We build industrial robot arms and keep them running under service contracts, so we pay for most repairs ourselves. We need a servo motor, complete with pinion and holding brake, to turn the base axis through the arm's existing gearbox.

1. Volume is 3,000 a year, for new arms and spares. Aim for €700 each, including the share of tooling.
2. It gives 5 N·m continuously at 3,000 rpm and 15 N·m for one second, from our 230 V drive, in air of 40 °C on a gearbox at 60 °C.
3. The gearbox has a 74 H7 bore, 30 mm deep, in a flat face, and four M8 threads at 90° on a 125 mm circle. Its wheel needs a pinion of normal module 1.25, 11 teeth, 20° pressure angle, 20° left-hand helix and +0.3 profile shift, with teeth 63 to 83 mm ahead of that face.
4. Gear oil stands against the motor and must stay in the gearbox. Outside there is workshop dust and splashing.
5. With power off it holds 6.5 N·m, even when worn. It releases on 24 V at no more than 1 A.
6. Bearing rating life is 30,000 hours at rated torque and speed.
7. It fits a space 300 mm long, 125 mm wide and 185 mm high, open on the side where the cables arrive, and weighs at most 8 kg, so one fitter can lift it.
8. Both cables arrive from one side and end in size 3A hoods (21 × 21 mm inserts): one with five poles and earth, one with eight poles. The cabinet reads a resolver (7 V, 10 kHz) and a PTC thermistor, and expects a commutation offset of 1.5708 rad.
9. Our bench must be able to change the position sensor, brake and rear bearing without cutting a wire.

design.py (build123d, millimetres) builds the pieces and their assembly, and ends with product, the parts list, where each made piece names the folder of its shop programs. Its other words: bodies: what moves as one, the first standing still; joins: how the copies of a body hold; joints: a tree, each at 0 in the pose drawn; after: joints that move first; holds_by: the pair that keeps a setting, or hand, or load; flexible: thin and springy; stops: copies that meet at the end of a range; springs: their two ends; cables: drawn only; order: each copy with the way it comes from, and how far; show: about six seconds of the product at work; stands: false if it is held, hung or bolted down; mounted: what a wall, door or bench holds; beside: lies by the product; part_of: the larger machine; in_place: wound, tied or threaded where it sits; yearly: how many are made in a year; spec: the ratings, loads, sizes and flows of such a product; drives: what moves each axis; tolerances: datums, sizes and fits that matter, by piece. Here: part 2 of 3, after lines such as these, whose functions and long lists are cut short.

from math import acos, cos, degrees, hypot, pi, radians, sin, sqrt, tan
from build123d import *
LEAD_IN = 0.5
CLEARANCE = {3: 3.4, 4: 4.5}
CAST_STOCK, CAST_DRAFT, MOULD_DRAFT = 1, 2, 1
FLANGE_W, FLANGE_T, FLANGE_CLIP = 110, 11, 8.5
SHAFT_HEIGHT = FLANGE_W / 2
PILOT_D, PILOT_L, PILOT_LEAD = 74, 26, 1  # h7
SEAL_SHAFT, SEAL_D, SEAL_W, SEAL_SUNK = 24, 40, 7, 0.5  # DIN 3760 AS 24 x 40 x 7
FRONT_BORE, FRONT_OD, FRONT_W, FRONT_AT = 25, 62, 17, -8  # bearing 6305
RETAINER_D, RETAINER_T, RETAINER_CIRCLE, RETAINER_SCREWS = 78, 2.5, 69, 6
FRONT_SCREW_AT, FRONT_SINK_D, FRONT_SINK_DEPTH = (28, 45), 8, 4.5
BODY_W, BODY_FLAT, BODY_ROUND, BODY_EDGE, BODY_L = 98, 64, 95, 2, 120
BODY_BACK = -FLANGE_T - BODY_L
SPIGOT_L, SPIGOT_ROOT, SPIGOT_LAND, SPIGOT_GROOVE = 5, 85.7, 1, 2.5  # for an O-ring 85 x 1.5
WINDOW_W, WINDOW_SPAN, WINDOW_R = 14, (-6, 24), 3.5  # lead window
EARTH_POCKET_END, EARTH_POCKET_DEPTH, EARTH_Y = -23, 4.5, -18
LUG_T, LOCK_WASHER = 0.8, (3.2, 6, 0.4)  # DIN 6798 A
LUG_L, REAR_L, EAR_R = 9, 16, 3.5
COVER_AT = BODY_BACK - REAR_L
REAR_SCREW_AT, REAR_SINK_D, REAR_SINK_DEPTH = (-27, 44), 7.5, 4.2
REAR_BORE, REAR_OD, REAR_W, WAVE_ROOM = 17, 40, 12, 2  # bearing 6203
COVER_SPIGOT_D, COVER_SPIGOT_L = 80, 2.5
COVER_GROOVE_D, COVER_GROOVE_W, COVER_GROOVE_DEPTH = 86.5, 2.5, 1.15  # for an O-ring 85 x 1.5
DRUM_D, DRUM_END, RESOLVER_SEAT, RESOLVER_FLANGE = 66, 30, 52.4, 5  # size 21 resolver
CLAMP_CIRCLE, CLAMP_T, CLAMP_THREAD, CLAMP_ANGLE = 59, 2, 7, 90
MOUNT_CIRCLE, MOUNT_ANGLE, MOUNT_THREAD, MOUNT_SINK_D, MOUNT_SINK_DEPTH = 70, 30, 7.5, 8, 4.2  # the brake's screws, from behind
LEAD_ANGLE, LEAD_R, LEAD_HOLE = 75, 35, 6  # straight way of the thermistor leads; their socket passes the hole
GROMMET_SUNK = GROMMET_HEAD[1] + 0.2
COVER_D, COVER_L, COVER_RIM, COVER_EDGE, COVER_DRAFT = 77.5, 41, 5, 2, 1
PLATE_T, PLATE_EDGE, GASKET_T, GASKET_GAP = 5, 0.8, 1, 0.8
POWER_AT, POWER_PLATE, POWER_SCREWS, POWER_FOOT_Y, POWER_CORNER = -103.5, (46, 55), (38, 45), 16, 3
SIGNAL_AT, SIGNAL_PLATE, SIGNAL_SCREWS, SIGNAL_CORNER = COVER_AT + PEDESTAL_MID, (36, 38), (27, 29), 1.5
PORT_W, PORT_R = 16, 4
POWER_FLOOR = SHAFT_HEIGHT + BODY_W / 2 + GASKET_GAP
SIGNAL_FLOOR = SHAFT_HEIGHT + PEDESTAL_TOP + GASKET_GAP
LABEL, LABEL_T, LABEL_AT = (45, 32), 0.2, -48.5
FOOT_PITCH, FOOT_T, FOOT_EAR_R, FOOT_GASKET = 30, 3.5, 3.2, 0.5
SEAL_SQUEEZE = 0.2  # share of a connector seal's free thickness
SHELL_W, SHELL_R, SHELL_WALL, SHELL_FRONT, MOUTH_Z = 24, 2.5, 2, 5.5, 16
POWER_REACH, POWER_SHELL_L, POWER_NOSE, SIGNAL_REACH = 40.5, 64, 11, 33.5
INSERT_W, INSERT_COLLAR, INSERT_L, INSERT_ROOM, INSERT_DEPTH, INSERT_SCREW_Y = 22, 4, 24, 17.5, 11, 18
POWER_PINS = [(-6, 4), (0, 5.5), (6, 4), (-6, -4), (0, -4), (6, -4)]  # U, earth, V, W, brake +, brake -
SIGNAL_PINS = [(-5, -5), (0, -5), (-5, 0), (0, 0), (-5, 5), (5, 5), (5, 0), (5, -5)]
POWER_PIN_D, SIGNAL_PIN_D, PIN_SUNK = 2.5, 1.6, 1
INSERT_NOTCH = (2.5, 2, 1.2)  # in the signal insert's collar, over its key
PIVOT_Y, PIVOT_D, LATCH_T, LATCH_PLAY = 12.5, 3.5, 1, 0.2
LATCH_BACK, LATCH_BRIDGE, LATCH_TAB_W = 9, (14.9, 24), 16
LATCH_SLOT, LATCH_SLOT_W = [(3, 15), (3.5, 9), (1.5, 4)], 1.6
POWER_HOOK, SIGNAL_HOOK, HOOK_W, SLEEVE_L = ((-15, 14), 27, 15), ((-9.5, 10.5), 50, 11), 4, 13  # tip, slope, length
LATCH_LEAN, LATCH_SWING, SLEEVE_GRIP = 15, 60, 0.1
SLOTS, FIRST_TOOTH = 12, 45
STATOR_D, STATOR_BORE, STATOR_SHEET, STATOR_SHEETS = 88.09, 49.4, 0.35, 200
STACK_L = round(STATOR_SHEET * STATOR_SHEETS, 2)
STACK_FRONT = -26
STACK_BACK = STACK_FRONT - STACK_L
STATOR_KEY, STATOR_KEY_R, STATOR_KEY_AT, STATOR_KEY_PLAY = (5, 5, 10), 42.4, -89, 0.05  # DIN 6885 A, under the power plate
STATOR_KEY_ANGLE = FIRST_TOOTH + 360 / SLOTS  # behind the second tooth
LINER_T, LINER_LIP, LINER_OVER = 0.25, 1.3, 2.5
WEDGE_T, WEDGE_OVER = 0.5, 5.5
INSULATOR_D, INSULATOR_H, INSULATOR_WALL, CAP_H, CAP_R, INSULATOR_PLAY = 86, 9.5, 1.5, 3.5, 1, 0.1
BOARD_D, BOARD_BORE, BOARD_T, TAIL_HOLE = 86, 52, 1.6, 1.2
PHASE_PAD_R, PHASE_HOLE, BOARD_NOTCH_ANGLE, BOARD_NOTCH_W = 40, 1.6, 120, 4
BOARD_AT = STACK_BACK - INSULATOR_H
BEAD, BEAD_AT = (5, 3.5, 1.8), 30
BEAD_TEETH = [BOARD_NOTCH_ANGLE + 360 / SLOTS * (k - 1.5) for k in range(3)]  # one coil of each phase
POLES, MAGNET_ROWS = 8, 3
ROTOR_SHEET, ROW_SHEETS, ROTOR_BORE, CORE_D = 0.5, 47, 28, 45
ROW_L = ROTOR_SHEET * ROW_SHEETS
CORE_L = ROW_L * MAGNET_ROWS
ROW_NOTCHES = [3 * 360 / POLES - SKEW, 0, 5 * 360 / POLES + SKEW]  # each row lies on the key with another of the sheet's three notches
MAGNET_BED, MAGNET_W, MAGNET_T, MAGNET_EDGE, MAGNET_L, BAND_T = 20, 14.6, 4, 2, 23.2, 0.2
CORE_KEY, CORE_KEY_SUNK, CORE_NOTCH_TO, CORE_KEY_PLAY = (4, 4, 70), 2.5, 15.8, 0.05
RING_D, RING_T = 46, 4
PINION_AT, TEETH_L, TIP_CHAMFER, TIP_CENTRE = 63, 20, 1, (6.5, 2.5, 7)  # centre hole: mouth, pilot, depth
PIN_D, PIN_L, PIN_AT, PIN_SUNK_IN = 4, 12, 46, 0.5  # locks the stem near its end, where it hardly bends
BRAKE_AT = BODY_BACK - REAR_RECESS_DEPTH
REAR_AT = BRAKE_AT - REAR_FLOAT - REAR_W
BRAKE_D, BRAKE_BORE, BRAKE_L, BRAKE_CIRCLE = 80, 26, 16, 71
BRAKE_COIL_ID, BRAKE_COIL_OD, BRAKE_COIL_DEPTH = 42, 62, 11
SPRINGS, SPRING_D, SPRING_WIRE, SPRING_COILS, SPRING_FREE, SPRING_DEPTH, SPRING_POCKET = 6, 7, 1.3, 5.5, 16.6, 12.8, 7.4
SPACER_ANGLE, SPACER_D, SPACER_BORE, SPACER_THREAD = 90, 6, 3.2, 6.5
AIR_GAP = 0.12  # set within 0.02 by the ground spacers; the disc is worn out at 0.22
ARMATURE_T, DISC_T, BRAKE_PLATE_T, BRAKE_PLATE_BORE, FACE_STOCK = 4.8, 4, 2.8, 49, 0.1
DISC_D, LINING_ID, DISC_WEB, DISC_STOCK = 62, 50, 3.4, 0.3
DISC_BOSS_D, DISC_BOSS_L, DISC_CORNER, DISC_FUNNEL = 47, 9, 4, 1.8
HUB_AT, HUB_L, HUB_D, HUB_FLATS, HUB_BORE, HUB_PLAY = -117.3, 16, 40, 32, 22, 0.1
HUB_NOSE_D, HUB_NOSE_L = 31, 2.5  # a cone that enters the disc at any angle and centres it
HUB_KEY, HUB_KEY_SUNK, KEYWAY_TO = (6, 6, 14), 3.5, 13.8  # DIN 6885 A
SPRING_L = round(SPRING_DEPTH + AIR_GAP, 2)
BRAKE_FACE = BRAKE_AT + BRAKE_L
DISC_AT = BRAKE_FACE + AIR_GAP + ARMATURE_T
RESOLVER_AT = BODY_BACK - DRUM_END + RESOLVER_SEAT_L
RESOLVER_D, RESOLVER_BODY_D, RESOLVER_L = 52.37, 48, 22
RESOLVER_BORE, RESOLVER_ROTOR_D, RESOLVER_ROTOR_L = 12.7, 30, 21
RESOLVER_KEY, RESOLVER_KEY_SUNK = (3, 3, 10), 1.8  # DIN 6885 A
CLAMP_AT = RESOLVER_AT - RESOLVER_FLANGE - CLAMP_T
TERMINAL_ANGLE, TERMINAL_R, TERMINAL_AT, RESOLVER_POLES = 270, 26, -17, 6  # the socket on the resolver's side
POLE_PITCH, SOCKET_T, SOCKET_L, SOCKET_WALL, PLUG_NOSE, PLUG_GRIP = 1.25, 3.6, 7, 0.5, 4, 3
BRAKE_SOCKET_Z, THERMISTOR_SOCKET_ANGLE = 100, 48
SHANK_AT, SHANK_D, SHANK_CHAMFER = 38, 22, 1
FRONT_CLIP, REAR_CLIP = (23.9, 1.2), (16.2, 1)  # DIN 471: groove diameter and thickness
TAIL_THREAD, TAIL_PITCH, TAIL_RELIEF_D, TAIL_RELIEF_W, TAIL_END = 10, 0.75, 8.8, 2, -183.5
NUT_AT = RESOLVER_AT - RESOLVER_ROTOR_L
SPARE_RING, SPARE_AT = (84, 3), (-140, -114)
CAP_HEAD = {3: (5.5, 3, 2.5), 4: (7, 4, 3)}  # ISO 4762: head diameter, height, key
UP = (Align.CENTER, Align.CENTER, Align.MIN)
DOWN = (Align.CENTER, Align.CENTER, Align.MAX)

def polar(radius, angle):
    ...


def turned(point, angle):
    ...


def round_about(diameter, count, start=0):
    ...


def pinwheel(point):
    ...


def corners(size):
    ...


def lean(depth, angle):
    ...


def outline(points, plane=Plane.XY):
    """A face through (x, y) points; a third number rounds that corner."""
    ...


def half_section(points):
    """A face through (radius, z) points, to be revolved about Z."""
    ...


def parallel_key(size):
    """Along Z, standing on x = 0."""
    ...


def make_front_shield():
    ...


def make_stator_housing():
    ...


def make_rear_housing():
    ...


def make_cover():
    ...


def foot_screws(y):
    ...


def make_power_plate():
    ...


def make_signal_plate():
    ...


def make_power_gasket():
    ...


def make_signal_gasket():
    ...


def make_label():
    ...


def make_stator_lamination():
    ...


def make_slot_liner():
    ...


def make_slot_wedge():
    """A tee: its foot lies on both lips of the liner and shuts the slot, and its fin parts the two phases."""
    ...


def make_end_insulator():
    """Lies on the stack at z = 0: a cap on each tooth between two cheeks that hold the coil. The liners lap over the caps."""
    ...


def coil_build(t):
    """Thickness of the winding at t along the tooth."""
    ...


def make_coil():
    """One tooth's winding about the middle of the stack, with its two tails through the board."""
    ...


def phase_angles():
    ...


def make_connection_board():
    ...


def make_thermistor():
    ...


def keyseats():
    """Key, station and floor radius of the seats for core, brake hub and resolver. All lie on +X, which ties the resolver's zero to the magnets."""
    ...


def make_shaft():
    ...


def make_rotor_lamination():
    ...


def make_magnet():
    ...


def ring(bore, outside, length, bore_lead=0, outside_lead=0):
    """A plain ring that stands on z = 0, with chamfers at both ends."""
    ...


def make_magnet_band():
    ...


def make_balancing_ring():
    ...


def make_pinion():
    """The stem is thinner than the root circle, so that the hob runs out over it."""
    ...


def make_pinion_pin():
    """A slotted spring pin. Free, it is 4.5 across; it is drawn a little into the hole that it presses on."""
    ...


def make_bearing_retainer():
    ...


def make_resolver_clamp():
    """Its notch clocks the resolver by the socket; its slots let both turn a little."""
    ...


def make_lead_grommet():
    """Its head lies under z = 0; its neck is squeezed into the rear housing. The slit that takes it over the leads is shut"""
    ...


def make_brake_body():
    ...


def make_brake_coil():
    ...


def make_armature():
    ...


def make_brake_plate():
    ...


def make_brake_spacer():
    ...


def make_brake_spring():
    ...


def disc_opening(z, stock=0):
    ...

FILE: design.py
def friction_disc_moulding():
    """With a raised land on both sides and a boss with a funnel for the hub; there is stock on the lands and in the opening."""
    lining, rim, boss, step, s = LINING_ID / 2, DISC_D / 2, DISC_BOSS_D / 2, (DISC_T - DISC_WEB) / 2, DISC_STOCK
    funnel = DISC_BOSS_L - DISC_FUNNEL
    with BuildPart() as moulding:
        revolve(half_section([
            (0, step), (lining - step, step), (lining + s, -s), (rim, -s), (rim - lean(DISC_T + 2 * s, MOULD_DRAFT), DISC_T + s),
            (lining + s, DISC_T + s), (lining - step, DISC_T - step), (boss, DISC_T - step), (boss - lean(DISC_BOSS_L - DISC_T, MOULD_DRAFT), DISC_BOSS_L), (0, DISC_BOSS_L)]), Axis.Z)
        extrude(disc_opening(0, s), DISC_BOSS_L, taper=-MOULD_DRAFT, mode=Mode.SUBTRACT)
        extrude(disc_opening(funnel, s), DISC_FUNNEL, taper=-30, mode=Mode.SUBTRACT)
    return moulding.part


def make_friction_disc():
    """Both lands are faced, since its thickness sets the air gap, and the opening is broached."""
    boss = DISC_BOSS_D / 2 + LEAD_IN
    with BuildPart() as disc:
        add(friction_disc_moulding())
        revolve(half_section([(0, 0), (DISC_D, 0), (DISC_D, DISC_T), (boss, DISC_T), (boss, DISC_BOSS_L), (0, DISC_BOSS_L)]), Axis.Z, mode=Mode.INTERSECT)
        extrude(disc_opening(0), DISC_BOSS_L, mode=Mode.SUBTRACT)
    return disc.part


def make_brake_hub():
    rim, bore, c = HUB_D / 2, HUB_BORE / 2, LEAD_IN
    with BuildPart() as hub:
        revolve(half_section([(bore + c, 0), (HUB_NOSE_D / 2, 0), (rim, HUB_NOSE_L), (rim, HUB_L - c), (rim - c, HUB_L), (bore + c, HUB_L), (bore, HUB_L - c), (bore, c)]), Axis.Z)
        with BuildSketch():
            Rectangle(HUB_FLATS, HUB_FLATS, rotation=45)
        extrude(amount=HUB_L, mode=Mode.INTERSECT)
        Box(KEYWAY_TO, HUB_KEY[0], HUB_L, align=(Align.MIN, Align.CENTER, Align.MIN), mode=Mode.SUBTRACT)
    return hub.part


def socket_width(poles):
    return POLE_PITCH * (poles - 1) + 3.35


def plug_nose(poles):
    """What enters a socket whose mouth is at z = 0; the poles lie along Y, and one clipped corner keys it."""
    with BuildPart() as nose:
        with BuildSketch() as face:
            Rectangle(SOCKET_T - 2 * SOCKET_WALL, socket_width(poles) - 2 * SOCKET_WALL)
            chamfer(face.vertices().sort_by_distance((SOCKET_T, SOCKET_T, 0))[0], 0.8)
        extrude(amount=-PLUG_NOSE)
    return nose.part


def inner_socket(poles):
    with BuildPart() as socket:
        Box(SOCKET_T, socket_width(poles), SOCKET_L, align=DOWN)
        add(plug_nose(poles), mode=Mode.SUBTRACT)
    return socket.part


def inner_plug(poles):
    with BuildPart() as plug:
        Box(SOCKET_T, socket_width(poles), PLUG_GRIP, align=UP)
        add(plug_nose(poles))
    return plug.part


def terminal_mouth():
    """Of the resolver's socket, which opens along its rim."""
    return Rot(0, 0, TERMINAL_ANGLE) * Pos(TERMINAL_R, SOCKET_L / 2, TERMINAL_AT) * Rot(-90, 0, 0)


def make_resolver_stator():
    bore, flange, body = RESOLVER_ROTOR_D / 2 + 0.4, RESOLVER_D / 2, RESOLVER_BODY_D / 2
    with BuildPart() as stator:
        revolve(half_section([(bore, 0), (flange - LEAD_IN, 0), (flange, -LEAD_IN), (flange, -RESOLVER_FLANGE), (body, -RESOLVER_FLANGE), (body, -RESOLVER_L, 1), (bore, -RESOLVER_L)]), Axis.Z)
        with BuildSketch(Plane.XY.offset(-RESOLVER_FLANGE)):
            with PolarLocations(TERMINAL_R - 1, 1, TERMINAL_ANGLE):
                Rectangle(SOCKET_T + 2, SOCKET_L)
        extrude(amount=RESOLVER_FLANGE - RESOLVER_L)
        with Locations(terminal_mouth()):
            add(plug_nose(RESOLVER_POLES), mode=Mode.SUBTRACT)
    return stator.part


def make_resolver_rotor():
    width, height, _ = RESOLVER_KEY
    with BuildPart() as rotor:
        add(ring(RESOLVER_BORE, RESOLVER_ROTOR_D, RESOLVER_ROTOR_L, 0.3, LEAD_IN))
        Box(RESOLVER_BORE / 2 - RESOLVER_KEY_SUNK + height + 0.2, width, RESOLVER_ROTOR_L, align=(Align.MIN, Align.CENTER, Align.MIN), mode=Mode.SUBTRACT)
    return rotor.part


def make_shaft_seal():
    """Its open side and spring lip face the gear oil."""
    lip, case = SEAL_SHAFT / 2, SEAL_D / 2
    with BuildPart() as seal:
        revolve(half_section([
            (lip + 0.1, 0), (case - 0.3, 0), (case + 0.03, 0.8), (case + 0.03, SEAL_W), (case - 2, SEAL_W), (case - 2, 2.5, 0.8), (lip + 2.2, 2.5, 0.6),
            (lip + 2.2, 4), (lip + 3, 4.6), (lip + 3, SEAL_W - 0.7, 0.7), (lip + 0.8, SEAL_W - 0.7), (lip - 0.15, SEAL_W - 2), (lip + 0.9, 2)]), Axis.Z)
    return seal.part


def make_wave_spring(bore=33, outside=39.5, strip=0.4, waves=3, squeeze=0.3):
    """Free, it stands 3.8 high; it is drawn a little into both faces that it presses on."""
    rise = (WAVE_ROOM + squeeze - strip) / 2
    with BuildPart() as wave:
        for k in range(9):
            angle = 360 / waves * k / 8
            with BuildSketch(Plane((0, 0, 0), x_dir=(*polar(1, angle), 0), z_dir=(*polar(1, angle - 90), 0))):
                with Locations(((bore + outside) / 4, rise * cos(pi * k / 4))):
                    Rectangle((outside - bore) / 2, strip)
        loft()
    with BuildPart() as spring:
        with PolarLocations(0, waves):
            add(wave.part)
    return spring.part


def circlip(groove, thickness, back, lug):
    """DIN 471, closed in its groove."""
    with BuildPart() as clip:
        with BuildSketch():
            with Locations((0, -back / 4)):
                Circle(groove / 2 + back * 0.75)
            with Locations((0, groove / 2 + lug / 2 - 0.5)):
                RectangleRounded(2 * lug + 1.5, lug + 0.5, 1)
            Circle(groove / 2, mode=Mode.SUBTRACT)
            Rectangle(1.5, groove, align=(Align.CENTER, Align.MIN), mode=Mode.SUBTRACT)
            with Locations(*[(side * (lug / 2 + 0.75), groove / 2 + lug / 2) for side in (-1, 1)]):
                Circle(0.85, mode=Mode.SUBTRACT)
        extrude(amount=thickness)
    return clip.part


def o_ring(bore, cord):
    with BuildPart() as part:
        Torus((bore + cord) / 2, cord / 2)
    return part.part


def make_resolver_nut():
    with BuildPart() as nut:
        with BuildSketch():
            RegularPolygon(8, 6, major_radius=False)
        extrude(amount=5)
        revolve(half_section([(TAIL_THREAD / 2, 0), (8, 0), (9.7, 1), (9.7, 4), (8, 5), (TAIL_THREAD / 2, 5)]), Axis.Z, mode=Mode.INTERSECT)
    return nut.part


def screw(size, length, head, key, top):
    """A shank toward -Z under that head profile, with a hexagon socket sunk from top."""
    tip = size / 2 - 0.12 * size
    with BuildPart() as part:
        revolve(half_section([(0, -length), (tip, -length), (size / 2, -length + 0.12 * size), *head, (0, top)]), Axis.Z)
        with BuildSketch(Plane.XY.offset(top)):
            RegularPolygon(key / 2, 6, major_radius=False)
        extrude(amount=-0.55 * key, mode=Mode.SUBTRACT)
    return part.part


def cap_screw(size, length):
    d, h, key = CAP_HEAD[size]
    return screw(size, length, [(size / 2, 0), (d / 2, 0), (d / 2, 0.9 * h), (0.45 * d, h)], key, h)


def countersunk_screw(length):
    return screw(3, length, [(1.5, -1.86), (3.36, 0)], 2, 0)


def button_screw(length):
    return screw(3, length, [(1.5, 0), (2.85, 0), (2.85, 0.3), (2.2, 1.2, 1.5), (1.3, 1.65)], 2, 1.65)


def make_earth_lug():
    with BuildPart() as lug:
        with BuildSketch():
            Circle(3)
            Rectangle(3.4, 9, align=(Align.CENTER, Align.MIN))
            Circle(1.6, mode=Mode.SUBTRACT)
        extrude(amount=LUG_T)
        with BuildSketch(Plane.XZ.offset(-5)):
            with Locations((0, 1.9)):
                Circle(1.8)
        extrude(amount=-5)
    return lug.part


def mouth_square(y, width, radius):
    with BuildSketch(Plane.XZ.offset(-y)) as face:
        with Locations((0, MOUTH_Z)):
            RectangleRounded(width, width, radius)
    return face.sketch


def foot_outline():
    with BuildSketch() as face:
        RectangleRounded(SHELL_W, SHELL_W - 2, SHELL_R)
        with BuildSketch(mode=Mode.PRIVATE) as ears:
            with Locations(*foot_screws(0)):
                Circle(FOOT_EAR_R)
            with Locations((-SHELL_W / 2 + 1, 0), (SHELL_W / 2 - 1, 0)):
                Rectangle(1, SHELL_W - 8)
            make_hull()
        add(ears.sketch)
        RectangleRounded(PORT_W + 1, PORT_W, PORT_R, mode=Mode.SUBTRACT)
        with Locations(*foot_screws(0)):
            Circle(CLEARANCE[3] / 2 - 0.1, mode=Mode.SUBTRACT)
    return face.sketch


def make_foot_gasket():
    with BuildPart() as gasket:
        with BuildSketch(Plane.XY.offset(FOOT_GASKET / 2)):
            add(foot_outline())
        extrude(amount=FOOT_GASKET / (1 - SEAL_SQUEEZE) / 2, both=True)
    return gasket.part


def connector_shell(reach, length, nose):
    """An angled shell whose foot stands reach behind the insert's face; nose tapers its closed end."""
    half, back = SHELL_W / 2, reach + SHELL_W / 2 - SHELL_WALL
    with BuildPart() as shell:
        extrude(mouth_square(SHELL_FRONT, SHELL_W, SHELL_R), length - SHELL_FRONT, dir=(0, 1, 0))
        if nose:
            taper = Plane((0, 0, MOUTH_Z))
            revolve(outline([(0, 0), (SHELL_W * 0.7, 0), (SHELL_W * 0.7, length - nose), (half - 0.5, length), (0, length)], taper), Axis((0, 0, MOUTH_Z), (0, 1, 0)), mode=Mode.INTERSECT)
        else:
            fillet(shell.faces().sort_by(Axis.Y)[-1].edges(), SHELL_WALL)
        with BuildSketch(Plane.XY.offset(FOOT_GASKET)):
            with Locations((0, reach)):
                RectangleRounded(SHELL_W, SHELL_W - 2, SHELL_R)
        extrude(amount=MOUTH_Z / 2)
        extrude(Pos(0, reach, FOOT_GASKET) * foot_outline(), FOOT_T)
        extrude(mouth_square(SHELL_FRONT, SHELL_W - 2 * SHELL_WALL, 1.5), back - SHELL_FRONT, dir=(0, 1, 0), mode=Mode.SUBTRACT)
        with BuildSketch():
            with Locations((0, reach)):
                RectangleRounded(PORT_W + 1, PORT_W, PORT_R)
        extrude(amount=MOUTH_Z, mode=Mode.SUBTRACT)
        with Locations((0, INSERT_SCREW_Y)):
            Hole(CLEARANCE[3] / 2, MOUTH_Z)
        head = half + LATCH_T + 2 * LATCH_PLAY
        for side in (-1, 1):
            with Locations(Location((0, PIVOT_Y, MOUTH_Z), (0, side * 90, 0))):
                with Locations((0, 0, half)):
                    Cylinder(PIVOT_D / 2, head - half, align=UP)
                with Locations((0, 0, head)):
                    Cone(PIVOT_D / 2 + 0.6, PIVOT_D / 2, 0.7, align=UP)
    return shell.part


def make_power_shell():
    return connector_shell(POWER_REACH, POWER_SHELL_L, POWER_NOSE)


def make_signal_shell():
    return connector_shell(SIGNAL_REACH, SIGNAL_REACH + SHELL_W / 2, 0)


def latch(hook_tip, hook_slope, hook_length, cheek_top):
    """About its pivot: two hooked cheeks with a curved spring slot, a bridge and a thumb tab."""
    half, (low, top), t = SHELL_W / 2 + LATCH_PLAY + LATCH_T, LATCH_BRIDGE, LATCH_T
    hook = lambda along, across: tuple(a + b for a, b in zip(hook_tip, turned((along, across), hook_slope)))
    with BuildPart() as lever:
        with BuildSketch(Plane.XY.offset(-top)):
            with Locations((0, LATCH_BACK - top)):
                RectangleRounded(2 * half, 2 * top, 3.5)
                RectangleRounded(2 * (half - t), 2 * (top - t), 3.5 - t, mode=Mode.SUBTRACT)
        extrude(amount=2 * top)
        with BuildSketch(Plane.YZ):
            add(outline([
                (-5, -4.5, 4), (5, -4.5, 4), (6.5, low, 1), (LATCH_BACK + 1, low), (LATCH_BACK + 1, top), (cheek_top, top, 8), hook(0, HOOK_W / 2) + (1,),
                hook(0, -HOOK_W / 2) + (1,), hook(hook_length - 1, -HOOK_W / 2) + (0.5,), (-1, 10, 6)]))
            Circle(PIVOT_D / 2 + 0.05, mode=Mode.SUBTRACT)
            with BuildLine(mode=Mode.PRIVATE) as slot:
                ThreePointArc(*LATCH_SLOT)
            SlotArc(slot.wire(), LATCH_SLOT_W, mode=Mode.SUBTRACT)
        extrude(amount=half, both=True, mode=Mode.INTERSECT)
        with BuildPart():
            with BuildSketch(Plane.YZ):
                with BuildLine():
                    FilletPolyline((LATCH_BACK - t / 2, top - 1), (LATCH_BACK - t / 2, top + 6), (LATCH_BACK + 4.5, top + 10.5), radius=6)
                trace(line_width=t)
            tab = extrude(amount=LATCH_TAB_W / 2, both=True)
            fillet([e for e in tab.edges() if abs(e.length - t) < 0.01 and e.center().Z > top + 9.5], 2.5)
    return lever.part


def make_power_latch():
    return latch(*POWER_HOOK, 0.5)


def make_signal_latch():
    return latch(*SIGNAL_HOOK, -1.5)


def make_latch_sleeve():
    with BuildPart() as sleeve:
        with BuildSketch(Plane.XZ):
            RectangleRounded(LATCH_T + 2, HOOK_W + 1.6, 1.2)
            Rectangle(LATCH_T - SLEEVE_GRIP, HOOK_W - 2 * SLEEVE_GRIP, mode=Mode.SUBTRACT)
        extrude(amount=-SLEEVE_L)
    return sleeve.part


def connector_insert(pins, pin_d, key):
    with BuildPart() as insert:
        extrude(mouth_square(0, INSERT_W, SHELL_R + 0.5), INSERT_COLLAR, dir=(0, 1, 0))
        fillet(insert.faces().sort_by(Axis.Y)[0].edges(), 0.6)
        extrude(mouth_square(INSERT_COLLAR, SHELL_W - 2 * SHELL_WALL, 1.5), INSERT_L - INSERT_COLLAR, dir=(0, 1, 0))
        extrude(mouth_square(0, INSERT_ROOM, 1), INSERT_DEPTH, dir=(0, 1, 0), mode=Mode.SUBTRACT)
        x, z, w, h = key
        with Locations((x, INSERT_DEPTH / 2, MOUTH_Z + z)):
            Box(w, INSERT_DEPTH, h)
        with BuildSketch(Plane.XZ):
            with Locations(*[(x, MOUTH_Z + z) for x, z in pins]):
                Circle(pin_d / 2 + 0.4)
        extrude(amount=-INSERT_L, mode=Mode.SUBTRACT)
        with Locations((0, INSERT_SCREW_Y)):
            Hole(3 / 2, MOUTH_Z - SHELL_W / 2 + 5.5)
    return insert.part


def make_power_insert():
    return connector_insert(POWER_PINS, POWER_PIN_D, (3, -INSERT_ROOM / 2, 1.5, 2.5))


def make_signal_insert():
    with BuildPart() as insert:
        add(connector_insert(SIGNAL_PINS, SIGNAL_PIN_D, (0, INSERT_ROOM / 2 - 1.5, INSERT_NOTCH[0], 5)))
        with Locations((0, 0, MOUTH_Z + INSERT_W / 2)):
            Box(*INSERT_NOTCH, align=(Align.CENTER, Align.MIN, Align.MAX), mode=Mode.SUBTRACT)
    return insert.part


def make_insert_seal():
    middle, free = (INSERT_COLLAR + SHELL_FRONT) / 2, (SHELL_FRONT - INSERT_COLLAR) / (1 - SEAL_SQUEEZE)
    with BuildPart() as seal:
        extrude(mouth_square(middle, SHELL_W - 0.5, SHELL_R), free / 2, both=True)
        extrude(mouth_square(middle, SHELL_W - 2 * SHELL_WALL, 1.5), free, both=True, mode=Mode.SUBTRACT)
    return seal.part


def contact_pin(d):
    with BuildPart() as pin:
        revolve(outline([(0, PIN_SUNK), (d / 2, PIN_SUNK, 0.4 * d), (d / 2, INSERT_DEPTH), (d / 2 + 0.4, INSERT_DEPTH), (d / 2 + 0.4, INSERT_L), (0, INSERT_L)]), Axis.Y)
    return pin.part


def at(station, angle=0, place=(0, 0)):
    """On the shaft's axis, or beside it, with Z toward the pinion."""
    return Location(Plane.YZ) * Pos(0, SHAFT_HEIGHT, station) * Pos(*place) * Rot(0, 0, angle)


BACKWARD = Rot(180, 0, 0)
POWER = Pos(POWER_AT, POWER_FOOT_Y - POWER_REACH, POWER_FLOOR + PLATE_T)
SIGNAL = Pos(SIGNAL_AT, -SIGNAL_REACH, SIGNAL_FLOOR + PLATE_T)
PIVOT = Pos(0, PIVOT_Y, MOUTH_Z)
POWER_LATCH, SIGNAL_LATCH = POWER * PIVOT * Rot(-LATCH_LEAN, 0, 0), SIGNAL * PIVOT * Rot(-LATCH_LEAN, 0, 0)
EARTH = Pos(POWER_AT, EARTH_Y, SHAFT_HEIGHT + BODY_W / 2 - EARTH_POCKET_DEPTH)
TOOTH_ANGLES = [FIRST_TOOTH + 360 / SLOTS * k for k in range(SLOTS)]
STACK_MID = STACK_FRONT - STACK_L / 2
SPIGOT_RING = SPIGOT_LAND + SPIGOT_GROOVE / 2
BEAD_PLACES = [at(STACK_BACK - CAP_H - coil_build(BEAD_AT), angle) * Pos(BEAD_AT, 0) * Rot(0, 180 / SLOTS, 0) for angle in BEAD_TEETH]
MAGNET_ANGLES = [[360 / POLES * k - notch for k in range(POLES)] for notch in ROW_NOTCHES]
STEP_AT = COVER_AT - COVER_SPIGOT_L
BRAKE_SOCKET = Pos(POWER_AT + (WINDOW_W - SOCKET_T) / 2, POWER_FOOT_Y, BRAKE_SOCKET_Z + SOCKET_L)
THERMISTOR_SOCKET = at(CLAMP_AT - socket_width(2) / 2, THERMISTOR_SOCKET_ANGLE) * Pos(CLAMP_CIRCLE / 2, -SOCKET_L / 2) * Rot(90, 0, 0)
RESOLVER_SOCKET = at(RESOLVER_AT) * terminal_mouth()

if __name__ == "__main__":
    stator_lamination, rotor_lamination, magnet = make_stator_lamination(), make_rotor_lamination(), make_magnet()
    insulator, liner, wedge, coil, bead = make_end_insulator(), make_slot_liner(), make_slot_wedge(), make_coil(), make_thermistor()
    balancing_ring, lead_socket, lead_plug = make_balancing_ring(), inner_socket(2), inner_plug(2)
    core_key, hub_key, resolver_key = [at(station) * Pos(floor, 0) for size, station, floor in keyseats()]
    spring, spacer, housing_ring, sleeve = make_brake_spring(), make_brake_spacer(), o_ring(85, 1.5), make_latch_sleeve()
    power_pin, signal_pin, insert_seal, foot_gasket = contact_pin(POWER_PIN_D), contact_pin(SIGNAL_PIN_D), make_insert_seal(), make_foot_gasket()
    m3x8, m3x12, m4x12, m4x16 = cap_screw(3, 8), cap_screw(3, 12), cap_screw(4, 12), cap_screw(4, 16)
    sunk12, sunk16, button5, button12 = countersunk_screw(12), countersunk_screw(16), button_screw(5), button_screw(12)
    feet = [POWER * Pos(0, POWER_REACH), SIGNAL * Pos(0, SIGNAL_REACH)]
    assembly = Compound(children=[
        at(0) * make_front_shield(),  # Front shield-1
        at(BODY_BACK) * make_stator_housing(),  # Stator housing-1
        at(BODY_BACK) * make_rear_housing(),  # Rear housing-1
        at(COVER_AT) * make_cover(),  # Cover-1
        *[at(station) * housing_ring for station in (-FLANGE_T - SPIGOT_RING, BODY_BACK + SPIGOT_RING, COVER_AT + COVER_GROOVE_DEPTH / 2)],  # Housing O-ring
        *[at(-FRONT_SINK_DEPTH, 0, place) * m4x16 for place in pinwheel(FRONT_SCREW_AT)],  # Front screw
        *[at(BODY_BACK - LUG_L + REAR_SINK_DEPTH, 0, place) * BACKWARD * m4x12 for place in pinwheel(REAR_SCREW_AT)],  # Rear screw
        *[at(COVER_AT - COVER_RIM, 0, place) * BACKWARD * button12 for place in pinwheel(FRONT_SCREW_AT)],  # Cover screw
        Pos(LABEL_AT, 0, SHAFT_HEIGHT + BODY_W / 2) * make_label(),  # Label-1
        *[at(STACK_BACK + STATOR_SHEET * k, FIRST_TOOTH) * stator_lamination for k in range(STATOR_SHEETS)],  # Stator lamination
        at(STATOR_KEY_AT, STATOR_KEY_ANGLE) * Pos(STATOR_KEY_R, 0) * parallel_key(STATOR_KEY),  # Stator key-1
        *[at(STACK_BACK - LINER_OVER, angle) * liner for angle in TOOTH_ANGLES],  # Slot liner
        at(STACK_FRONT, FIRST_TOOTH) * insulator,  # End insulator-1
        at(STACK_BACK, FIRST_TOOTH) * BACKWARD * insulator,  # End insulator-2
        *[at(STACK_MID, angle) * coil for angle in TOOTH_ANGLES],  # Coil
        *[at(STACK_BACK - WEDGE_OVER, angle) * wedge for angle in TOOTH_ANGLES],  # Slot wedge
        *[place * bead for place in BEAD_PLACES],  # Thermistor
        at(BOARD_AT - BOARD_T) * make_connection_board(),  # Connection board-1
        at(0) * make_shaft(),  # Shaft-1
        at(PINION_AT) * make_pinion(),  # Pinion-1
        at(PIN_AT) * Pos(SHANK_D / 2 - PIN_SUNK_IN, 0) * Rot(0, -90, 0) * make_pinion_pin(),  # Pinion pin-1
        core_key * parallel_key(CORE_KEY),  # Core key-1
        *[at(STACK_FRONT - ROTOR_SHEET * (k + 1), -ROW_NOTCHES[k // ROW_SHEETS]) * rotor_lamination for k in range(MAGNET_ROWS * ROW_SHEETS)],  # Rotor lamination
        *[at(station) * balancing_ring for station in (STACK_FRONT, STACK_FRONT - CORE_L - RING_T)],  # Balancing ring
        *[at(STACK_FRONT - ROW_L * (row + 0.5), angle) * Pos(MAGNET_BED, 0) * magnet for row in range(MAGNET_ROWS) for angle in MAGNET_ANGLES[row]],  # Magnet
        at(STACK_FRONT - CORE_L) * make_magnet_band(),  # Magnet band-1
        at(FRONT_AT) * ring(FRONT_BORE, 36.6, FRONT_W, 0.5),  # Front bearing inner ring-1
        at(FRONT_AT) * ring(37.2, FRONT_OD, FRONT_W, 0, 0.5),  # Front bearing outer ring-1
        at(FRONT_AT - RETAINER_T) * make_bearing_retainer(),  # Bearing retainer-1
        *[at(FRONT_AT - RETAINER_T, 0, place) * BACKWARD * m3x8 for place in round_about(RETAINER_CIRCLE, RETAINER_SCREWS)],  # Retainer screw

        at(FRONT_AT + FRONT_W) * circlip(*FRONT_CLIP, 3, 4.4),  # Front circlip-1
        at(PILOT_L - SEAL_SUNK - SEAL_W) * make_shaft_seal(),  # Shaft seal-1
        at(REAR_AT) * ring(REAR_BORE, 24.4, REAR_W, 0.5),  # Rear bearing inner ring-1
        at(REAR_AT) * ring(25, REAR_OD, REAR_W, 0, 0.5),  # Rear bearing outer ring-1
        at(REAR_AT - WAVE_ROOM / 2) * make_wave_spring(),  # Wave spring-1
        at(REAR_AT - REAR_CLIP[1]) * circlip(*REAR_CLIP, 2.3, 3.8),  # Rear circlip-1
        at(BRAKE_AT) * make_brake_body(),  # Brake body-1
        at(BRAKE_FACE - BRAKE_COIL_DEPTH) * make_brake_coil(),  # Brake coil-1
        *[at(BRAKE_FACE + AIR_GAP - SPRING_L, 0, place) * spring for place in round_about(BRAKE_CIRCLE, SPRINGS)],  # Brake spring
        at(BRAKE_FACE + AIR_GAP) * make_armature(),  # Armature-1
        at(DISC_AT, 45) * make_friction_disc(),  # Friction disc-1
        at(DISC_AT + DISC_T) * make_brake_plate(),  # Brake plate-1
        *[at(BRAKE_FACE, 0, place) * spacer for place in round_about(BRAKE_CIRCLE, 3, SPACER_ANGLE)],  # Brake spacer
        *[at(DISC_AT + DISC_T + BRAKE_PLATE_T - 0.04, 0, place) * sunk16 for place in round_about(BRAKE_CIRCLE, 3, SPACER_ANGLE)],  # Brake plate screw
        *[at(STEP_AT + MOUNT_SINK_DEPTH, 0, place) * BACKWARD * m4x12 for place in round_about(MOUNT_CIRCLE, 3, MOUNT_ANGLE)],  # Brake screw
        at(HUB_AT) * make_brake_hub(),  # Brake hub-1
        hub_key * parallel_key(HUB_KEY),  # Hub key-1
        resolver_key * parallel_key(RESOLVER_KEY),  # Resolver key-1
        at(RESOLVER_AT) * make_resolver_stator(),  # Resolver stator-1
        at(NUT_AT) * make_resolver_rotor(),  # Resolver rotor-1
        at(NUT_AT) * BACKWARD * make_resolver_nut(),  # Resolver nut-1
        at(CLAMP_AT) * make_resolver_clamp(),  # Resolver clamp-1
        *[at(CLAMP_AT, 0, place) * BACKWARD * m3x8 for place in round_about(CLAMP_CIRCLE, 3, CLAMP_ANGLE)],  # Clamp screw
        at(STEP_AT + GROMMET_SUNK, 0, polar(LEAD_R, LEAD_ANGLE)) * make_lead_grommet(),  # Lead grommet-1
        RESOLVER_SOCKET * inner_plug(RESOLVER_POLES),  # Resolver plug-1
        *[place * lead_socket for place in (BRAKE_SOCKET, THERMISTOR_SOCKET)],  # Lead socket
        *[place * lead_plug for place in (BRAKE_SOCKET, THERMISTOR_SOCKET)],  # Lead plug
        EARTH * make_earth_lug(),  # Earth lug-1
        EARTH * Pos(0, 0, LUG_T) * ring(*LOCK_WASHER),  # Earth washer-1
        EARTH * Pos(0, 0, LUG_T + LOCK_WASHER[2]) * button5,  # Earth screw-1
        Pos(POWER_AT, 0, POWER_FLOOR - (GASKET_GAP + GASKET_T) / 2) * make_power_gasket(),  # Power gasket-1
        Pos(POWER_AT, 0, POWER_FLOOR) * make_power_plate(),  # Power plate-1
        *[Pos(POWER_AT + x, y, POWER_FLOOR + PLATE_T) * m3x12 for x, y in corners(POWER_SCREWS)],  # Power plate screw
        Pos(SIGNAL_AT, 0, SIGNAL_FLOOR - (GASKET_GAP + GASKET_T) / 2) * make_signal_gasket(),  # Signal gasket-1
        Pos(SIGNAL_AT, 0, SIGNAL_FLOOR) * make_signal_plate(),  # Signal plate-1
        *[Pos(SIGNAL_AT + x, y, SIGNAL_FLOOR + PLATE_T - 0.04) * sunk12 for x, y in corners(SIGNAL_SCREWS)],  # Signal plate screw
        *[foot * foot_gasket for foot in feet],  # Foot gasket
        *[foot * Pos(x, y, FOOT_GASKET + FOOT_T) * m3x8 for foot in feet for x, y in foot_screws(0)],  # Foot screw
        POWER * make_power_shell(),  # Power shell-1
        POWER_LATCH * make_power_latch(),  # Power latch-1
        *[POWER_LATCH * Pos(side * (SHELL_W / 2 + LATCH_PLAY + LATCH_T / 2), *POWER_HOOK[0]) * Rot(POWER_HOOK[1], 0, 0) * Pos(0, 1, 0) * sleeve for side in (-1, 1)],  # Latch sleeve
        POWER * make_power_insert(),  # Power insert-1
        *[POWER * Pos(x, 0, MOUTH_Z + z) * power_pin for x, z in POWER_PINS],  # Power pin
        SIGNAL * make_signal_shell(),  # Signal shell-1
        SIGNAL_LATCH * make_signal_latch(),  # Signal latch-1
        SIGNAL * make_signal_insert(),  # Signal insert-1
        *[SIGNAL * Pos(x, 0, MOUTH_Z + z) * signal_pin for x, z in SIGNAL_PINS],  # Signal pin
        *[place * insert_seal for place in (POWER, SIGNAL)],  # Insert seal
        *[place * Pos(0, INSERT_SCREW_Y, MOUTH_Z - SHELL_W / 2) * BACKWARD * button5 for place in (POWER, SIGNAL)],  # Insert screw
        Pos(*SPARE_AT, SPARE_RING[1] / 2) * o_ring(*SPARE_RING),  # Flange O-ring-1
    ])


def copies(name, count):
    return [f"{name}-{k + 1}" for k in range(count)]


def made(name, material, finish):
    return {name: {"folder": name.lower().replace(" ", "_"), "material": material, "finish": finish}}


def put(names, way=None, travel=None):
    step = {"put": [names] if isinstance(names, str) else names}
    return step | {"from": way, "travel": travel} if way else step


def lead(d, colour, *points):
    """A single wire along those corners, each rounded to 3.3 diameters."""
    points, through = [Vector(p) for p in points], []
    ways = [(b - a).normalized() for a, b in zip(points, points[1:])]
    for corner, before, after in zip(points[1:], ways, ways[1:]):
        setback = 3.3 * d * tan(radians(before.get_angle(after) / 2))
        through += [(corner - before * setback, before), (corner + after * setback, after)]
    through = [(points[0], ways[0]), *through, (points[-1], ways[-1])]
    return {"d": d, "finish": f"{colour} plastic", "through": [["frame", [round(v, 2) for v in p], [round(v, 3) for v in way]] for p, way in through]}


def beside(station, radius, angle):
    y, z = polar(radius, angle)
    return station, y, SHAFT_HEIGHT + z


def in_channel(station, radius, across):
    """On the leads' way along the brake, so far off its middle."""
    y, z = turned((radius, across), LEAD_ANGLE)
    return station, y, SHAFT_HEIGHT + z


def on_pole(socket, pole, poles, *heights):
    """Points on the line of one pole, so far out from the socket's mouth."""
    return [tuple((socket * Pos(0, POLE_PITCH * (pole - (poles - 1) / 2), z)).position) for z in heights]


def service_loop(station, radius, angles):
    """Spare lead, laid round the resolver so that the cover can be drawn off."""
    return [beside(station, radius, angle) for angle in angles]


def to_pin(connector, pin, riser):
    """The last corner and the end of a lead that rises at y = riser to that contact."""
    end = (connector * Pos(pin[0], INSERT_L, MOUTH_Z + pin[1])).position
    return (end.X, riser, end.Z), tuple(end)


LEAD_PLANE = BOARD_AT - BOARD_T - 1.8
WINDOW_Z = SHAFT_HEIGHT + BODY_W / 2 - 9
U_PAD, V_PAD, W_PAD = [beside(BOARD_AT - BOARD_T - 1, PHASE_PAD_R, angle) for angle in phase_angles()]
PHASE_LEADS = [
    lead(2, "black", U_PAD, (LEAD_PLANE, 21.7, WINDOW_Z - 6), (LEAD_PLANE, 21.7, POWER_FLOOR), *to_pin(POWER, POWER_PINS[0], 21.7)),
    lead(2, "brown", V_PAD, (LEAD_PLANE, 19.5, WINDOW_Z + 1), *to_pin(POWER, POWER_PINS[2], 21.5)),
    lead(2, "grey", W_PAD, (LEAD_PLANE, 12.5, WINDOW_Z + 5), *to_pin(POWER, POWER_PINS[3], 12.5)),
    lead(2, "green", tuple((EARTH * Pos(0, 10, 1.9)).position), (POWER_AT, 16, EARTH.position.Z + 1.9), *to_pin(POWER, POWER_PINS[1], 19))]
BRAKE_LEADS = [
    wire for pole, side, colour, pin in ((0, 1, "red", POWER_PINS[4]), (1, -1, "blue", POWER_PINS[5])) for wire in (
        lead(1, colour, in_channel(BRAKE_FACE - 8, BRAKE_COIL_OD / 2 - 0.1, 1.5 * side), in_channel(BRAKE_FACE - 8, LEAD_R + 2.5, 1.5 * side), in_channel(LEAD_PLANE, LEAD_R + 2.5 + side, 1.5 * side),
             (LEAD_PLANE, POWER_FOOT_Y - side * POLE_PITCH / 2, BRAKE_SOCKET_Z - 3.5), *on_pole(BRAKE_SOCKET, pole, 2, -SOCKET_L - 3.5, -SOCKET_L)),
        lead(1, colour, *on_pole(BRAKE_SOCKET, pole, 2, PLUG_GRIP, PLUG_GRIP + 2.5), *to_pin(POWER, pin, 13 - side)))]
BEAD_SIDE, BEAD_PLANE, RIM_R = degrees(BEAD[1] / 2 / BEAD_AT), BOARD_AT + 1, BOARD_D / 2 - 1.2
BEAD_TAILS = {
    1: [beside(BEAD_PLANE, BEAD_AT + 0.7, BEAD_TEETH[2] - BEAD_SIDE), beside(BEAD_PLANE, BEAD_AT + 2, BOARD_NOTCH_ANGLE + 1)],
    -1: [beside(BEAD_PLANE, BEAD_AT + 0.7, BEAD_TEETH[0] + BEAD_SIDE), *[beside(BEAD_PLANE, BEAD_AT + 4.5, BEAD_TEETH[1] + angle) for angle in (-15, 0, 14)]]}
THERMISTOR_LEADS = [
    *[lead(0.7, "yellow", beside(BEAD_PLANE + 0.2, BEAD_AT - 0.7, a + BEAD_SIDE), beside(BEAD_PLANE + 0.2, BEAD_AT - 0.7, b - BEAD_SIDE)) for a, b in zip(BEAD_TEETH, BEAD_TEETH[1:])],
    *[wire for pole, side, pin in ((0, 1, SIGNAL_PINS[6]), (1, -1, SIGNAL_PINS[7])) for wire in (
        lead(0.7, "white", *BEAD_TAILS[side], beside(BEAD_PLANE, RIM_R + side / 2, BOARD_NOTCH_ANGLE + 0.7 * side), beside(LEAD_PLANE - 1.5, RIM_R + side / 2, BOARD_NOTCH_ANGLE + 0.7 * side),
             beside(LEAD_PLANE - 1.5, RIM_R + side / 2, 100), in_channel(LEAD_PLANE - 1.5, LEAD_R + 0.4 * side, 0), in_channel(CLAMP_AT - 2.3 - 0.6 * side, LEAD_R + 0.4 * side, 0),
             *on_pole(THERMISTOR_SOCKET, pole, 2, -SOCKET_L - 2, -SOCKET_L)),
        lead(0.7, "white", *on_pole(THERMISTOR_SOCKET, pole, 2, PLUG_GRIP, PLUG_GRIP + 2.5), *service_loop(SIGNAL_AT + 2 - side / 2, 32, range(15, -256, -30)),
             (SIGNAL_AT + 5, 1.2 * side - 3, SIGNAL_FLOOR), *to_pin(SIGNAL, pin, 1.2 * side - 3)))]]
RESOLVER_LEADS = [
    lead(1, colour, *on_pole(RESOLVER_SOCKET, RESOLVER_POLES - 1 - k, RESOLVER_POLES, PLUG_GRIP, PLUG_GRIP + 3), *service_loop(station, 28, range(-45, 61, 35)),
         beside(station, 33, 87 - z), (SIGNAL_AT + x, 1.5 + 0.9 * z, SIGNAL_FLOOR), *to_pin(SIGNAL, (x, z), 1.5 + 0.9 * z))
    for k, (colour, (x, z)) in enumerate(zip(("red", "black", "yellow", "blue", "white", "orange"), sorted(SIGNAL_PINS[:6])))
    for station in [RESOLVER_AT + TERMINAL_AT + POLE_PITCH * (k - (RESOLVER_POLES - 1) / 2)]]

STATOR, CORE = copies("Stator lamination", STATOR_SHEETS), copies("Rotor lamination", MAGNET_ROWS * ROW_SHEETS)
COILS, LINERS, MAGNETS = copies("Coil", SLOTS), copies("Slot liner", SLOTS), copies("Magnet", POLES * MAGNET_ROWS)
WEDGES, BEADS = copies("Slot wedge", SLOTS), copies("Thermistor", len(BEAD_TEETH))
FRONT, BACK, ABOVE, BELOW, MOUTH = [1, 0, 0], [-1, 0, 0], [0, 0, 1], [0, 0, -1], [0, -1, 0]
ORANGE = "#f2600a paint"
POWER_HOUSING = "connector housing size 3A, surface mounted, with latch"
SIGNAL_HOUSING = "connector housing size 3A, angled bulkhead, with latch"
POWER_CONTACTS = "connector insert 21 x 21, 5 poles and earth, 400 V 16 A, with crimp pins"
SIGNAL_CONTACTS = "connector insert 21 x 21, 8 poles, 50 V 10 A, with crimp pins"
FRONT_BEARING = "deep-groove ball bearing 6305-2RS C3, 25 x 62 x 17"
RESOLVER = "brushless frameless resolver size 21, one speed, 7 V 10 kHz, with keyway and 6-pole socket"
LEAD_CONNECTOR = "keyed wire-to-wire connector, 2 poles, 1.25 mm pitch, 2 A, 125 C"

product = {
    "name": "Robot axis servo motor with helical pinion",
    "yearly": 3000,
    "pieces": {
        # The motor is sprayed after assembly, with the flange face, boss, shaft and inserts masked.
        **made("Front shield", "aluminium A356", "aluminium"),
        **made("Stator housing", "aluminium 6063-T6", ORANGE),
        **made("Rear housing", "aluminium A356", ORANGE),
        **made("Cover", "aluminium A356", ORANGE),
        **made("Power plate", "aluminium 6061-T6", ORANGE),
        **made("Signal plate", "aluminium 6061-T6", ORANGE),
        **made("Power gasket", "rubber NBR", "black rubber"),
        **made("Signal gasket", "rubber NBR", "black rubber"),
        **made("Label", "PET", "white plastic"),
        **made("Stator lamination", "electrical steel M270-35A", "steel"),
        # PPS is flame-retardant (V0) by nature, and bears more heat than the thermistors allow.
        **made("End insulator", "PPS-GF40", "#e8e2d0 plastic"),
        **made("Connection board", "FR4", "green plastic"),
        **made("Shaft", "alloy steel 42CrMo4", "steel"),
        **made("Pinion", "case-hardening steel 16MnCr5", "steel"),
        **made("Rotor lamination", "electrical steel M400-50A", "steel"),
        **made("Balancing ring", "brass C360", "brass"),
        **made("Bearing retainer", "structural steel S355", "zinc steel"),
        **made("Resolver clamp", "structural steel S355", "zinc steel"),
        **made("Brake body", "mild steel S235", "zinc steel"),
        **made("Armature", "mild steel S235", "blackened steel"),
        **made("Brake plate", "mild steel S235", "blackened steel"),
        **made("Brake spacer", "stainless steel 303", "stainless steel"),
        **made("Brake spring", "spring steel", "steel"),
        # A moulded friction lining of phenolic resin, aramid fibre and fillers, friction 0.35 and 0.22 at the least
        **made("Friction disc", "bakelite", "#4a3b2c plastic"),
        **made("Brake hub", "steel C45", "blackened steel"),
        "Coil": {"bought": "enamelled copper winding wire 0.85 mm, class H, 42 turns", "material": "copper", "finish": "copper", "grams": 38},
        "Slot liner": {"bought": "aramid slot insulation paper 0.25 mm, class H, pre-creased, cut to 75", "finish": "#efe6c8 plastic", "grams": 0.8},
        "Slot wedge": {"bought": "aramid slot wedge with phase separator, tee section 0.5 mm, class H, cut to 81", "finish": "#efe6c8 plastic", "grams": 0.7},
        "Thermistor": {"bought": "bead of a triple PTC winding thermistor 140 C, DIN 44082", "finish": "blue plastic", "grams": 0.2},
        "Magnet": {"bought": "NdFeB loaf magnet N42UH 23.2 x 14.6 x 4, nickel plated", "finish": "nickel", "grams": 8.6},
        "Magnet band": {"bought": "glass-fibre banding tape 0.2 mm with epoxy", "finish": "#3a3a30 plastic", "grams": 4},
        # Both bearings are sealed and greased for life (2RS, C3); their balls and seals are not drawn
        "Front bearing inner ring": {"bought": FRONT_BEARING, "material": "bearing steel 100Cr6", "finish": "steel", "grams": 65},
        "Front bearing outer ring": {"bought": FRONT_BEARING, "material": "bearing steel 100Cr6", "finish": "steel", "grams": 165},
        "Rear bearing inner ring": {"bought": "BEARING 6203"},
        "Rear bearing outer ring": {"bought": "BEARING 6203"},
        "Front circlip": {"bought": "circlip DIN 471 25 x 1.2", "material": "spring steel", "finish": "blackened steel", "flexible": True, "grams": 1.9},
        "Rear circlip": {"bought": "circlip DIN 471 17 x 1", "material": "spring steel", "finish": "blackened steel", "flexible": True, "grams": 0.8},
        "Wave spring": {"bought": "bearing preload wave spring 33 x 39.5 x 0.4, free height 3.8, 65 N at 2", "material": "spring steel", "finish": "blackened steel", "flexible": True, "grams": 1.2},
        "Shaft seal": {"bought": "radial shaft seal DIN 3760 AS 24 x 40 x 7 FKM", "material": "rubber FKM", "finish": "#4e2a20 rubber", "grams": 11},
        "Housing O-ring": {"bought": "ORING 85x1.5", "material": "rubber NBR"},
        "Flange O-ring": {"bought": "ORING 84x3", "material": "rubber NBR"},
        "Brake coil": {"bought": "potted magnet coil 24 V DC 20 W, 42 x 62 x 10.4", "material": "copper", "finish": "copper", "grams": 96},
        "Hub key": {"bought": "parallel key DIN 6885 A 6 x 6 x 14", "material": "steel C45", "finish": "steel", "grams": 3.6},
        "Core key": {"bought": "parallel key 4 x 4 x 70, round ends, key steel DIN 6880", "material": "steel C45", "finish": "steel", "grams": 8.7},
        "Stator key": {"bought": "parallel key DIN 6885 A 5 x 5 x 10", "material": "steel C45", "finish": "steel", "grams": 1.8},
        "Resolver key": {"bought": "parallel key DIN 6885 A 3 x 3 x 10", "material": "steel C45", "finish": "steel", "grams": 0.7},
        "Resolver plug": {"bought": "keyed crimp plug, 6 poles, 1.25 mm pitch, 2 A, 125 C", "material": "PBT-GF30 V0", "finish": "white plastic", "grams": 0.3},
        "Lead socket": {"bought": LEAD_CONNECTOR, "material": "PBT-GF30 V0", "finish": "white plastic", "grams": 0.15},
        "Lead plug": {"bought": LEAD_CONNECTOR, "material": "PBT-GF30 V0", "finish": "white plastic", "grams": 0.15},
        "Resolver stator": {"bought": RESOLVER, "finish": "stainless steel", "grams": 165},
        "Resolver rotor": {"bought": RESOLVER, "finish": "steel", "grams": 70},
        # The nut and every screw but the earth and insert screws are set with medium thread locker
        "Resolver nut": {"bought": "ISO4035 M10x0.75"},
        "Pinion pin": {"bought": "slotted spring pin ISO 8752 4 x 12", "material": "spring steel", "finish": "steel", "grams": 0.7},
        "Front screw": {"bought": "ISO4762 M4x16", "finish": "blackened steel"},
        "Rear screw": {"bought": "ISO4762 M4x12", "finish": ORANGE},
        "Cover screw": {"bought": "ISO7380 M3x12", "finish": ORANGE},
        "Retainer screw": {"bought": "ISO4762 M3x8"},
        "Clamp screw": {"bought": "ISO4762 M3x8"},
        "Brake screw": {"bought": "ISO4762 M4x12"},
        "Brake plate screw": {"bought": "ISO10642 M3x16"},
        "Power plate screw": {"bought": "ISO4762 M3x12", "finish": ORANGE},
        "Signal plate screw": {"bought": "ISO10642 M3x12", "finish": ORANGE},
        "Foot screw": {"bought": "ISO4762 M3x8", "finish": ORANGE},
        "Earth screw": {"bought": "ISO7380 M3x5"},
        "Earth washer": {"bought": "serrated lock washer DIN 6798 A 3.2", "material": "spring steel", "finish": "zinc steel", "grams": 0.05},
        "Insert screw": {"bought": "sealing screw M3 x 5 for connector size 3A", "material": "stainless steel 304", "finish": "stainless steel", "grams": 0.4,
                         "threads": [{"male": True, "d": 3, "pitch": 0.5, "from": [0, 0, 0], "to": [0, 0, -5]}]},
        "Lead grommet": {"bought": "slit sleeve grommet for a 6 mm hole, silicone", "material": "silicone", "finish": "black rubber", "grams": 0.2},
        "Earth lug": {"bought": "crimp ring terminal M3, 1 mm2, DIN 46234", "material": "copper", "finish": "tin", "grams": 0.6},
        "Power shell": {"bought": POWER_HOUSING, "material": "zinc", "finish": ORANGE, "grams": 75},
        "Power latch": {"bought": POWER_HOUSING, "material": "spring steel", "finish": ORANGE, "grams": 7.5},
        "Signal shell": {"bought": SIGNAL_HOUSING, "material": "zinc", "finish": ORANGE, "grams": 52},
        "Signal latch": {"bought": SIGNAL_HOUSING, "material": "spring steel", "finish": ORANGE, "grams": 7.5},
        # The sleeves guard the power latch's hooks in transport, and are pulled off before the cable is plugged in.
        "Latch sleeve": {"bought": "transport cap of silicone sleeving 3 x 0.8, cut to 13, pulled off before plugging", "material": "silicone", "finish": "white plastic", "grams": 0.2},
        # In each insert the screw goes into a metal thread; the power insert's bonds the shell to the earth pin
        "Power insert": {"bought": POWER_CONTACTS, "material": "PC V0", "finish": "#d9d6c6 plastic", "grams": 8,
                         "threads": [{"male": False, "d": 3, "pitch": 0.5, "from": [0, INSERT_SCREW_Y, 6], "to": [0, INSERT_SCREW_Y, 9.5]}]},
        "Power pin": {"bought": POWER_CONTACTS, "material": "brass C360", "finish": "silver", "grams": 1.3},
        "Signal insert": {"bought": SIGNAL_CONTACTS, "material": "PC V0", "finish": "#d9d6c6 plastic", "grams": 8,
                          "threads": [{"male": False, "d": 3, "pitch": 0.5, "from": [0, INSERT_SCREW_Y, 6], "to": [0, INSERT_SCREW_Y, 9.5]}]},
        "Signal pin": {"bought": SIGNAL_CONTACTS, "material": "brass C360", "finish": "silver", "grams": 0.6},
        "Insert seal": {"bought": "profile seal for connector size 3A", "material": "rubber NBR", "finish": "black rubber", "grams": 0.3},
        "Foot gasket": {"bought": "flange gasket for connector size 3A", "material": "rubber NBR", "finish": ORANGE, "grams": 0.2},
    },
    "bodies": {
        "frame": ["Stator housing-1"],
        # The friction disc turns with the hub, and also slides on it by half of the air gap
        "rotor": ["Shaft-1", "Pinion-1", "Pinion pin-1", "Core key-1", *CORE, *MAGNETS, "Magnet band-1", "Balancing ring-1", "Balancing ring-2", "Brake hub-1", "Hub key-1", "Friction disc-1",
                  "Front bearing inner ring-1", "Rear bearing inner ring-1", "Front circlip-1", "Rear circlip-1", "Resolver key-1", "Resolver rotor-1", "Resolver nut-1"],
        "armature": ["Armature-1"],
        "power latch": ["Power latch-1", "Latch sleeve-1", "Latch sleeve-2"],
        "signal latch": ["Signal latch-1"],
    },
    "joins": [
        # The stator sheets are baked together by their bonding varnish. The housing is shrunk on over a coat of heat-conducting class H epoxy, which
        # cures at 150 C and so fills what the aluminium outgrows the stack: the seat stays tight and bonded up to the thermistors' trip. The key clocks the stack.
        ["Stator key-1", "Stator housing-1", "press"],
        *[[sheet, "Stator housing-1", "glue"] for sheet in STATOR],
        *[[a, b, "glue"] for a, b in zip(STATOR, STATOR[1:])],
        *[[sheet, "Stator housing-1", "press"] for sheet in STATOR],
        # Impregnating varnish binds liners, wedges, insulators, coils and board, and seals the solder joints against the brake's dust.
        *[[liner, STATOR[STATOR_SHEETS // 2], "glue"] for liner in LINERS],
        *[[wedge, liner, "glue"] for wedge, liner in zip(WEDGES, LINERS)],
        ["End insulator-1", STATOR[-1], "glue"], ["End insulator-2", STATOR[0], "glue"],
        *[[coil, insulator, "glue"] for coil in COILS for insulator in copies("End insulator", 2)],
        *[[coil, "Connection board-1", "solder"] for coil in COILS], ["Connection board-1", "End insulator-2", "glue"],
        *[[bead, COILS[TOOTH_ANGLES.index(angle)], "glue"] for bead, angle in zip(BEADS, BEAD_TEETH)],
        *[[sheet, "Shaft-1", "press"] for sheet in CORE],
        *[[magnet, CORE[k // POLES * ROW_SHEETS + ROW_SHEETS // 2], "glue"] for k, magnet in enumerate(MAGNETS)],
        # Brass outgrows the shaft when hot, so the rings are bonded to the core as well as pressed on.
        ["Balancing ring-1", CORE[0], "glue"], ["Balancing ring-2", CORE[-1], "glue"],
        *[["Magnet band-1", magnet, "glue"] for magnet in MAGNETS],
        *[[name, "Shaft-1", "press"] for name in ("Balancing ring-1", "Balancing ring-2", "Brake hub-1", "Pinion-1", "Pinion pin-1", "Front bearing inner ring-1", "Rear bearing inner ring-1")],
        ["Front circlip-1", "Shaft-1", "snap"], ["Rear circlip-1", "Shaft-1", "snap"],
        ["Shaft seal-1", "Front shield-1", "press"],
        ["Brake coil-1", "Brake body-1", "glue"],
        ["Lead grommet-1", "Rear housing-1", "press"],
        # Each inner socket sits on a dab of silicone.
        ["Lead socket-1", "Stator housing-1", "glue"], ["Lead socket-2", "Resolver clamp-1", "glue"], ["Resolver plug-1", "Resolver stator-1", "press"],
        ["Label-1", "Stator housing-1", "glue"],
        ["Latch sleeve-1", "Power latch-1", "press"], ["Latch sleeve-2", "Power latch-1", "press"],
    ],
    "joints": [
        {"name": "shaft", "type": "hinge", "on": "frame", "moves": "rotor", "at": [0, 0, SHAFT_HEIGHT], "axis": FRONT, "after": {"brake": AIR_GAP}},
        # The brake coil pulls the armature over its 0.12 mm with 850 N or more, also hot and on 21.6 V; six springs return it with 630 N,
        # which holds 12 N m, and 7.8 at the lining's least friction. Hub and guides let the braked shaft rock 0.7 degrees.
        {"name": "brake", "type": "slide", "on": "frame", "moves": "armature", "at": [BRAKE_FACE + AIR_GAP, 0, SHAFT_HEIGHT], "axis": BACK, "range": [0, AIR_GAP]},
        # A latch closes over the studs of the cable's hood, which belongs to the arm and ends its travel
        {"name": "power latch", "type": "hinge", "on": "frame", "moves": "power latch", "at": list(POWER_LATCH.position), "axis": FRONT,
         "range": [0, LATCH_SWING], "holds_by": ["Power latch-1", "Power shell-1"]},
        {"name": "signal latch", "type": "hinge", "on": "frame", "moves": "signal latch", "at": list(SIGNAL_LATCH.position), "axis": FRONT,
         "range": [0, LATCH_SWING], "holds_by": ["Signal latch-1", "Signal shell-1"]},
    ],
    "stops": [
        {"joint": "brake", "at": 0, "between": ["Armature-1", "Friction disc-1"]},
        {"joint": "brake", "at": AIR_GAP, "between": ["Armature-1", "Brake body-1"]},
    ],
    "springs": [
        {"copy": name, "from": ["frame", [BRAKE_FACE + AIR_GAP - SPRING_L, y, SHAFT_HEIGHT + z]], "to": ["armature", [BRAKE_FACE + AIR_GAP, y, SHAFT_HEIGHT + z]]}
        for name, (y, z) in zip(copies("Brake spring", SPRINGS), round_about(BRAKE_CIRCLE, SPRINGS))],
    "drives": [
        {"joint": "shaft", "by": ["Coil-1", "Magnet-1"], "rated": 5, "peak": 15, "speed": 18000, "brake": True},
    ],
    # Drive, fuses, contactors and stop circuit are in the robot's cabinet; a stop cuts the phases and the brake supply, and the springs apply the brake.
    # Phases: inverter, 230 V; with the motor hot, 5.4 A rated and 18 A peak for a second; U, V, W in 1 mm2 from the power connector (16 A continuous) to the board, which joins the coils in star.
    # Earth: 1 mm2 from the power connector to the lug on the housing.
    # Brake: cabinet's brake output, 24 V DC, 0.85 A; two leads from the power connector, by a plug (2 A) in the lead window, to the coil.
    # Resolver: measuring board, 7 V 10 kHz, 50 mA; exciter, sine and cosine pairs from the signal connector to a plug on the resolver.
    # Thermistors: temperature input, 2.5 V, 2 mA; two leads from the signal connector, by a plug under the cover, to three beads in series.
    # Each lead to the power connector has 40 mm to spare, folded in its shell
    "cables": PHASE_LEADS + BRAKE_LEADS + THERMISTOR_LEADS + RESOLVER_LEADS,
    "order": [
        {"group": "stator", "steps": [
            put(STATOR[0]), *[put(sheet, FRONT, 5) for sheet in STATOR[1:]],
            put(LINERS, FRONT, 80), put("End insulator-1", FRONT, 10), put("End insulator-2", BACK, 10),
            {"put": COILS, "in_place": "wound"}, put(WEDGES, FRONT, 90), put(BEADS, BACK, 15), put("Connection board-1", BACK, 10)]},
        # The disc is centred on a mandrel while the plate is screwed down; the brake is then run in and tried for torque and release.
        {"group": "brake", "steps": [
            put("Brake body-1"), put("Brake coil-1", FRONT, 20), put(copies("Brake spring", SPRINGS), FRONT, 20), put(copies("Brake spacer", 3), FRONT, 10),
            put("Armature-1", FRONT, 15), put("Friction disc-1", FRONT, 10), put("Brake plate-1", FRONT, 10), put(copies("Brake plate screw", 3), FRONT, 25)]},
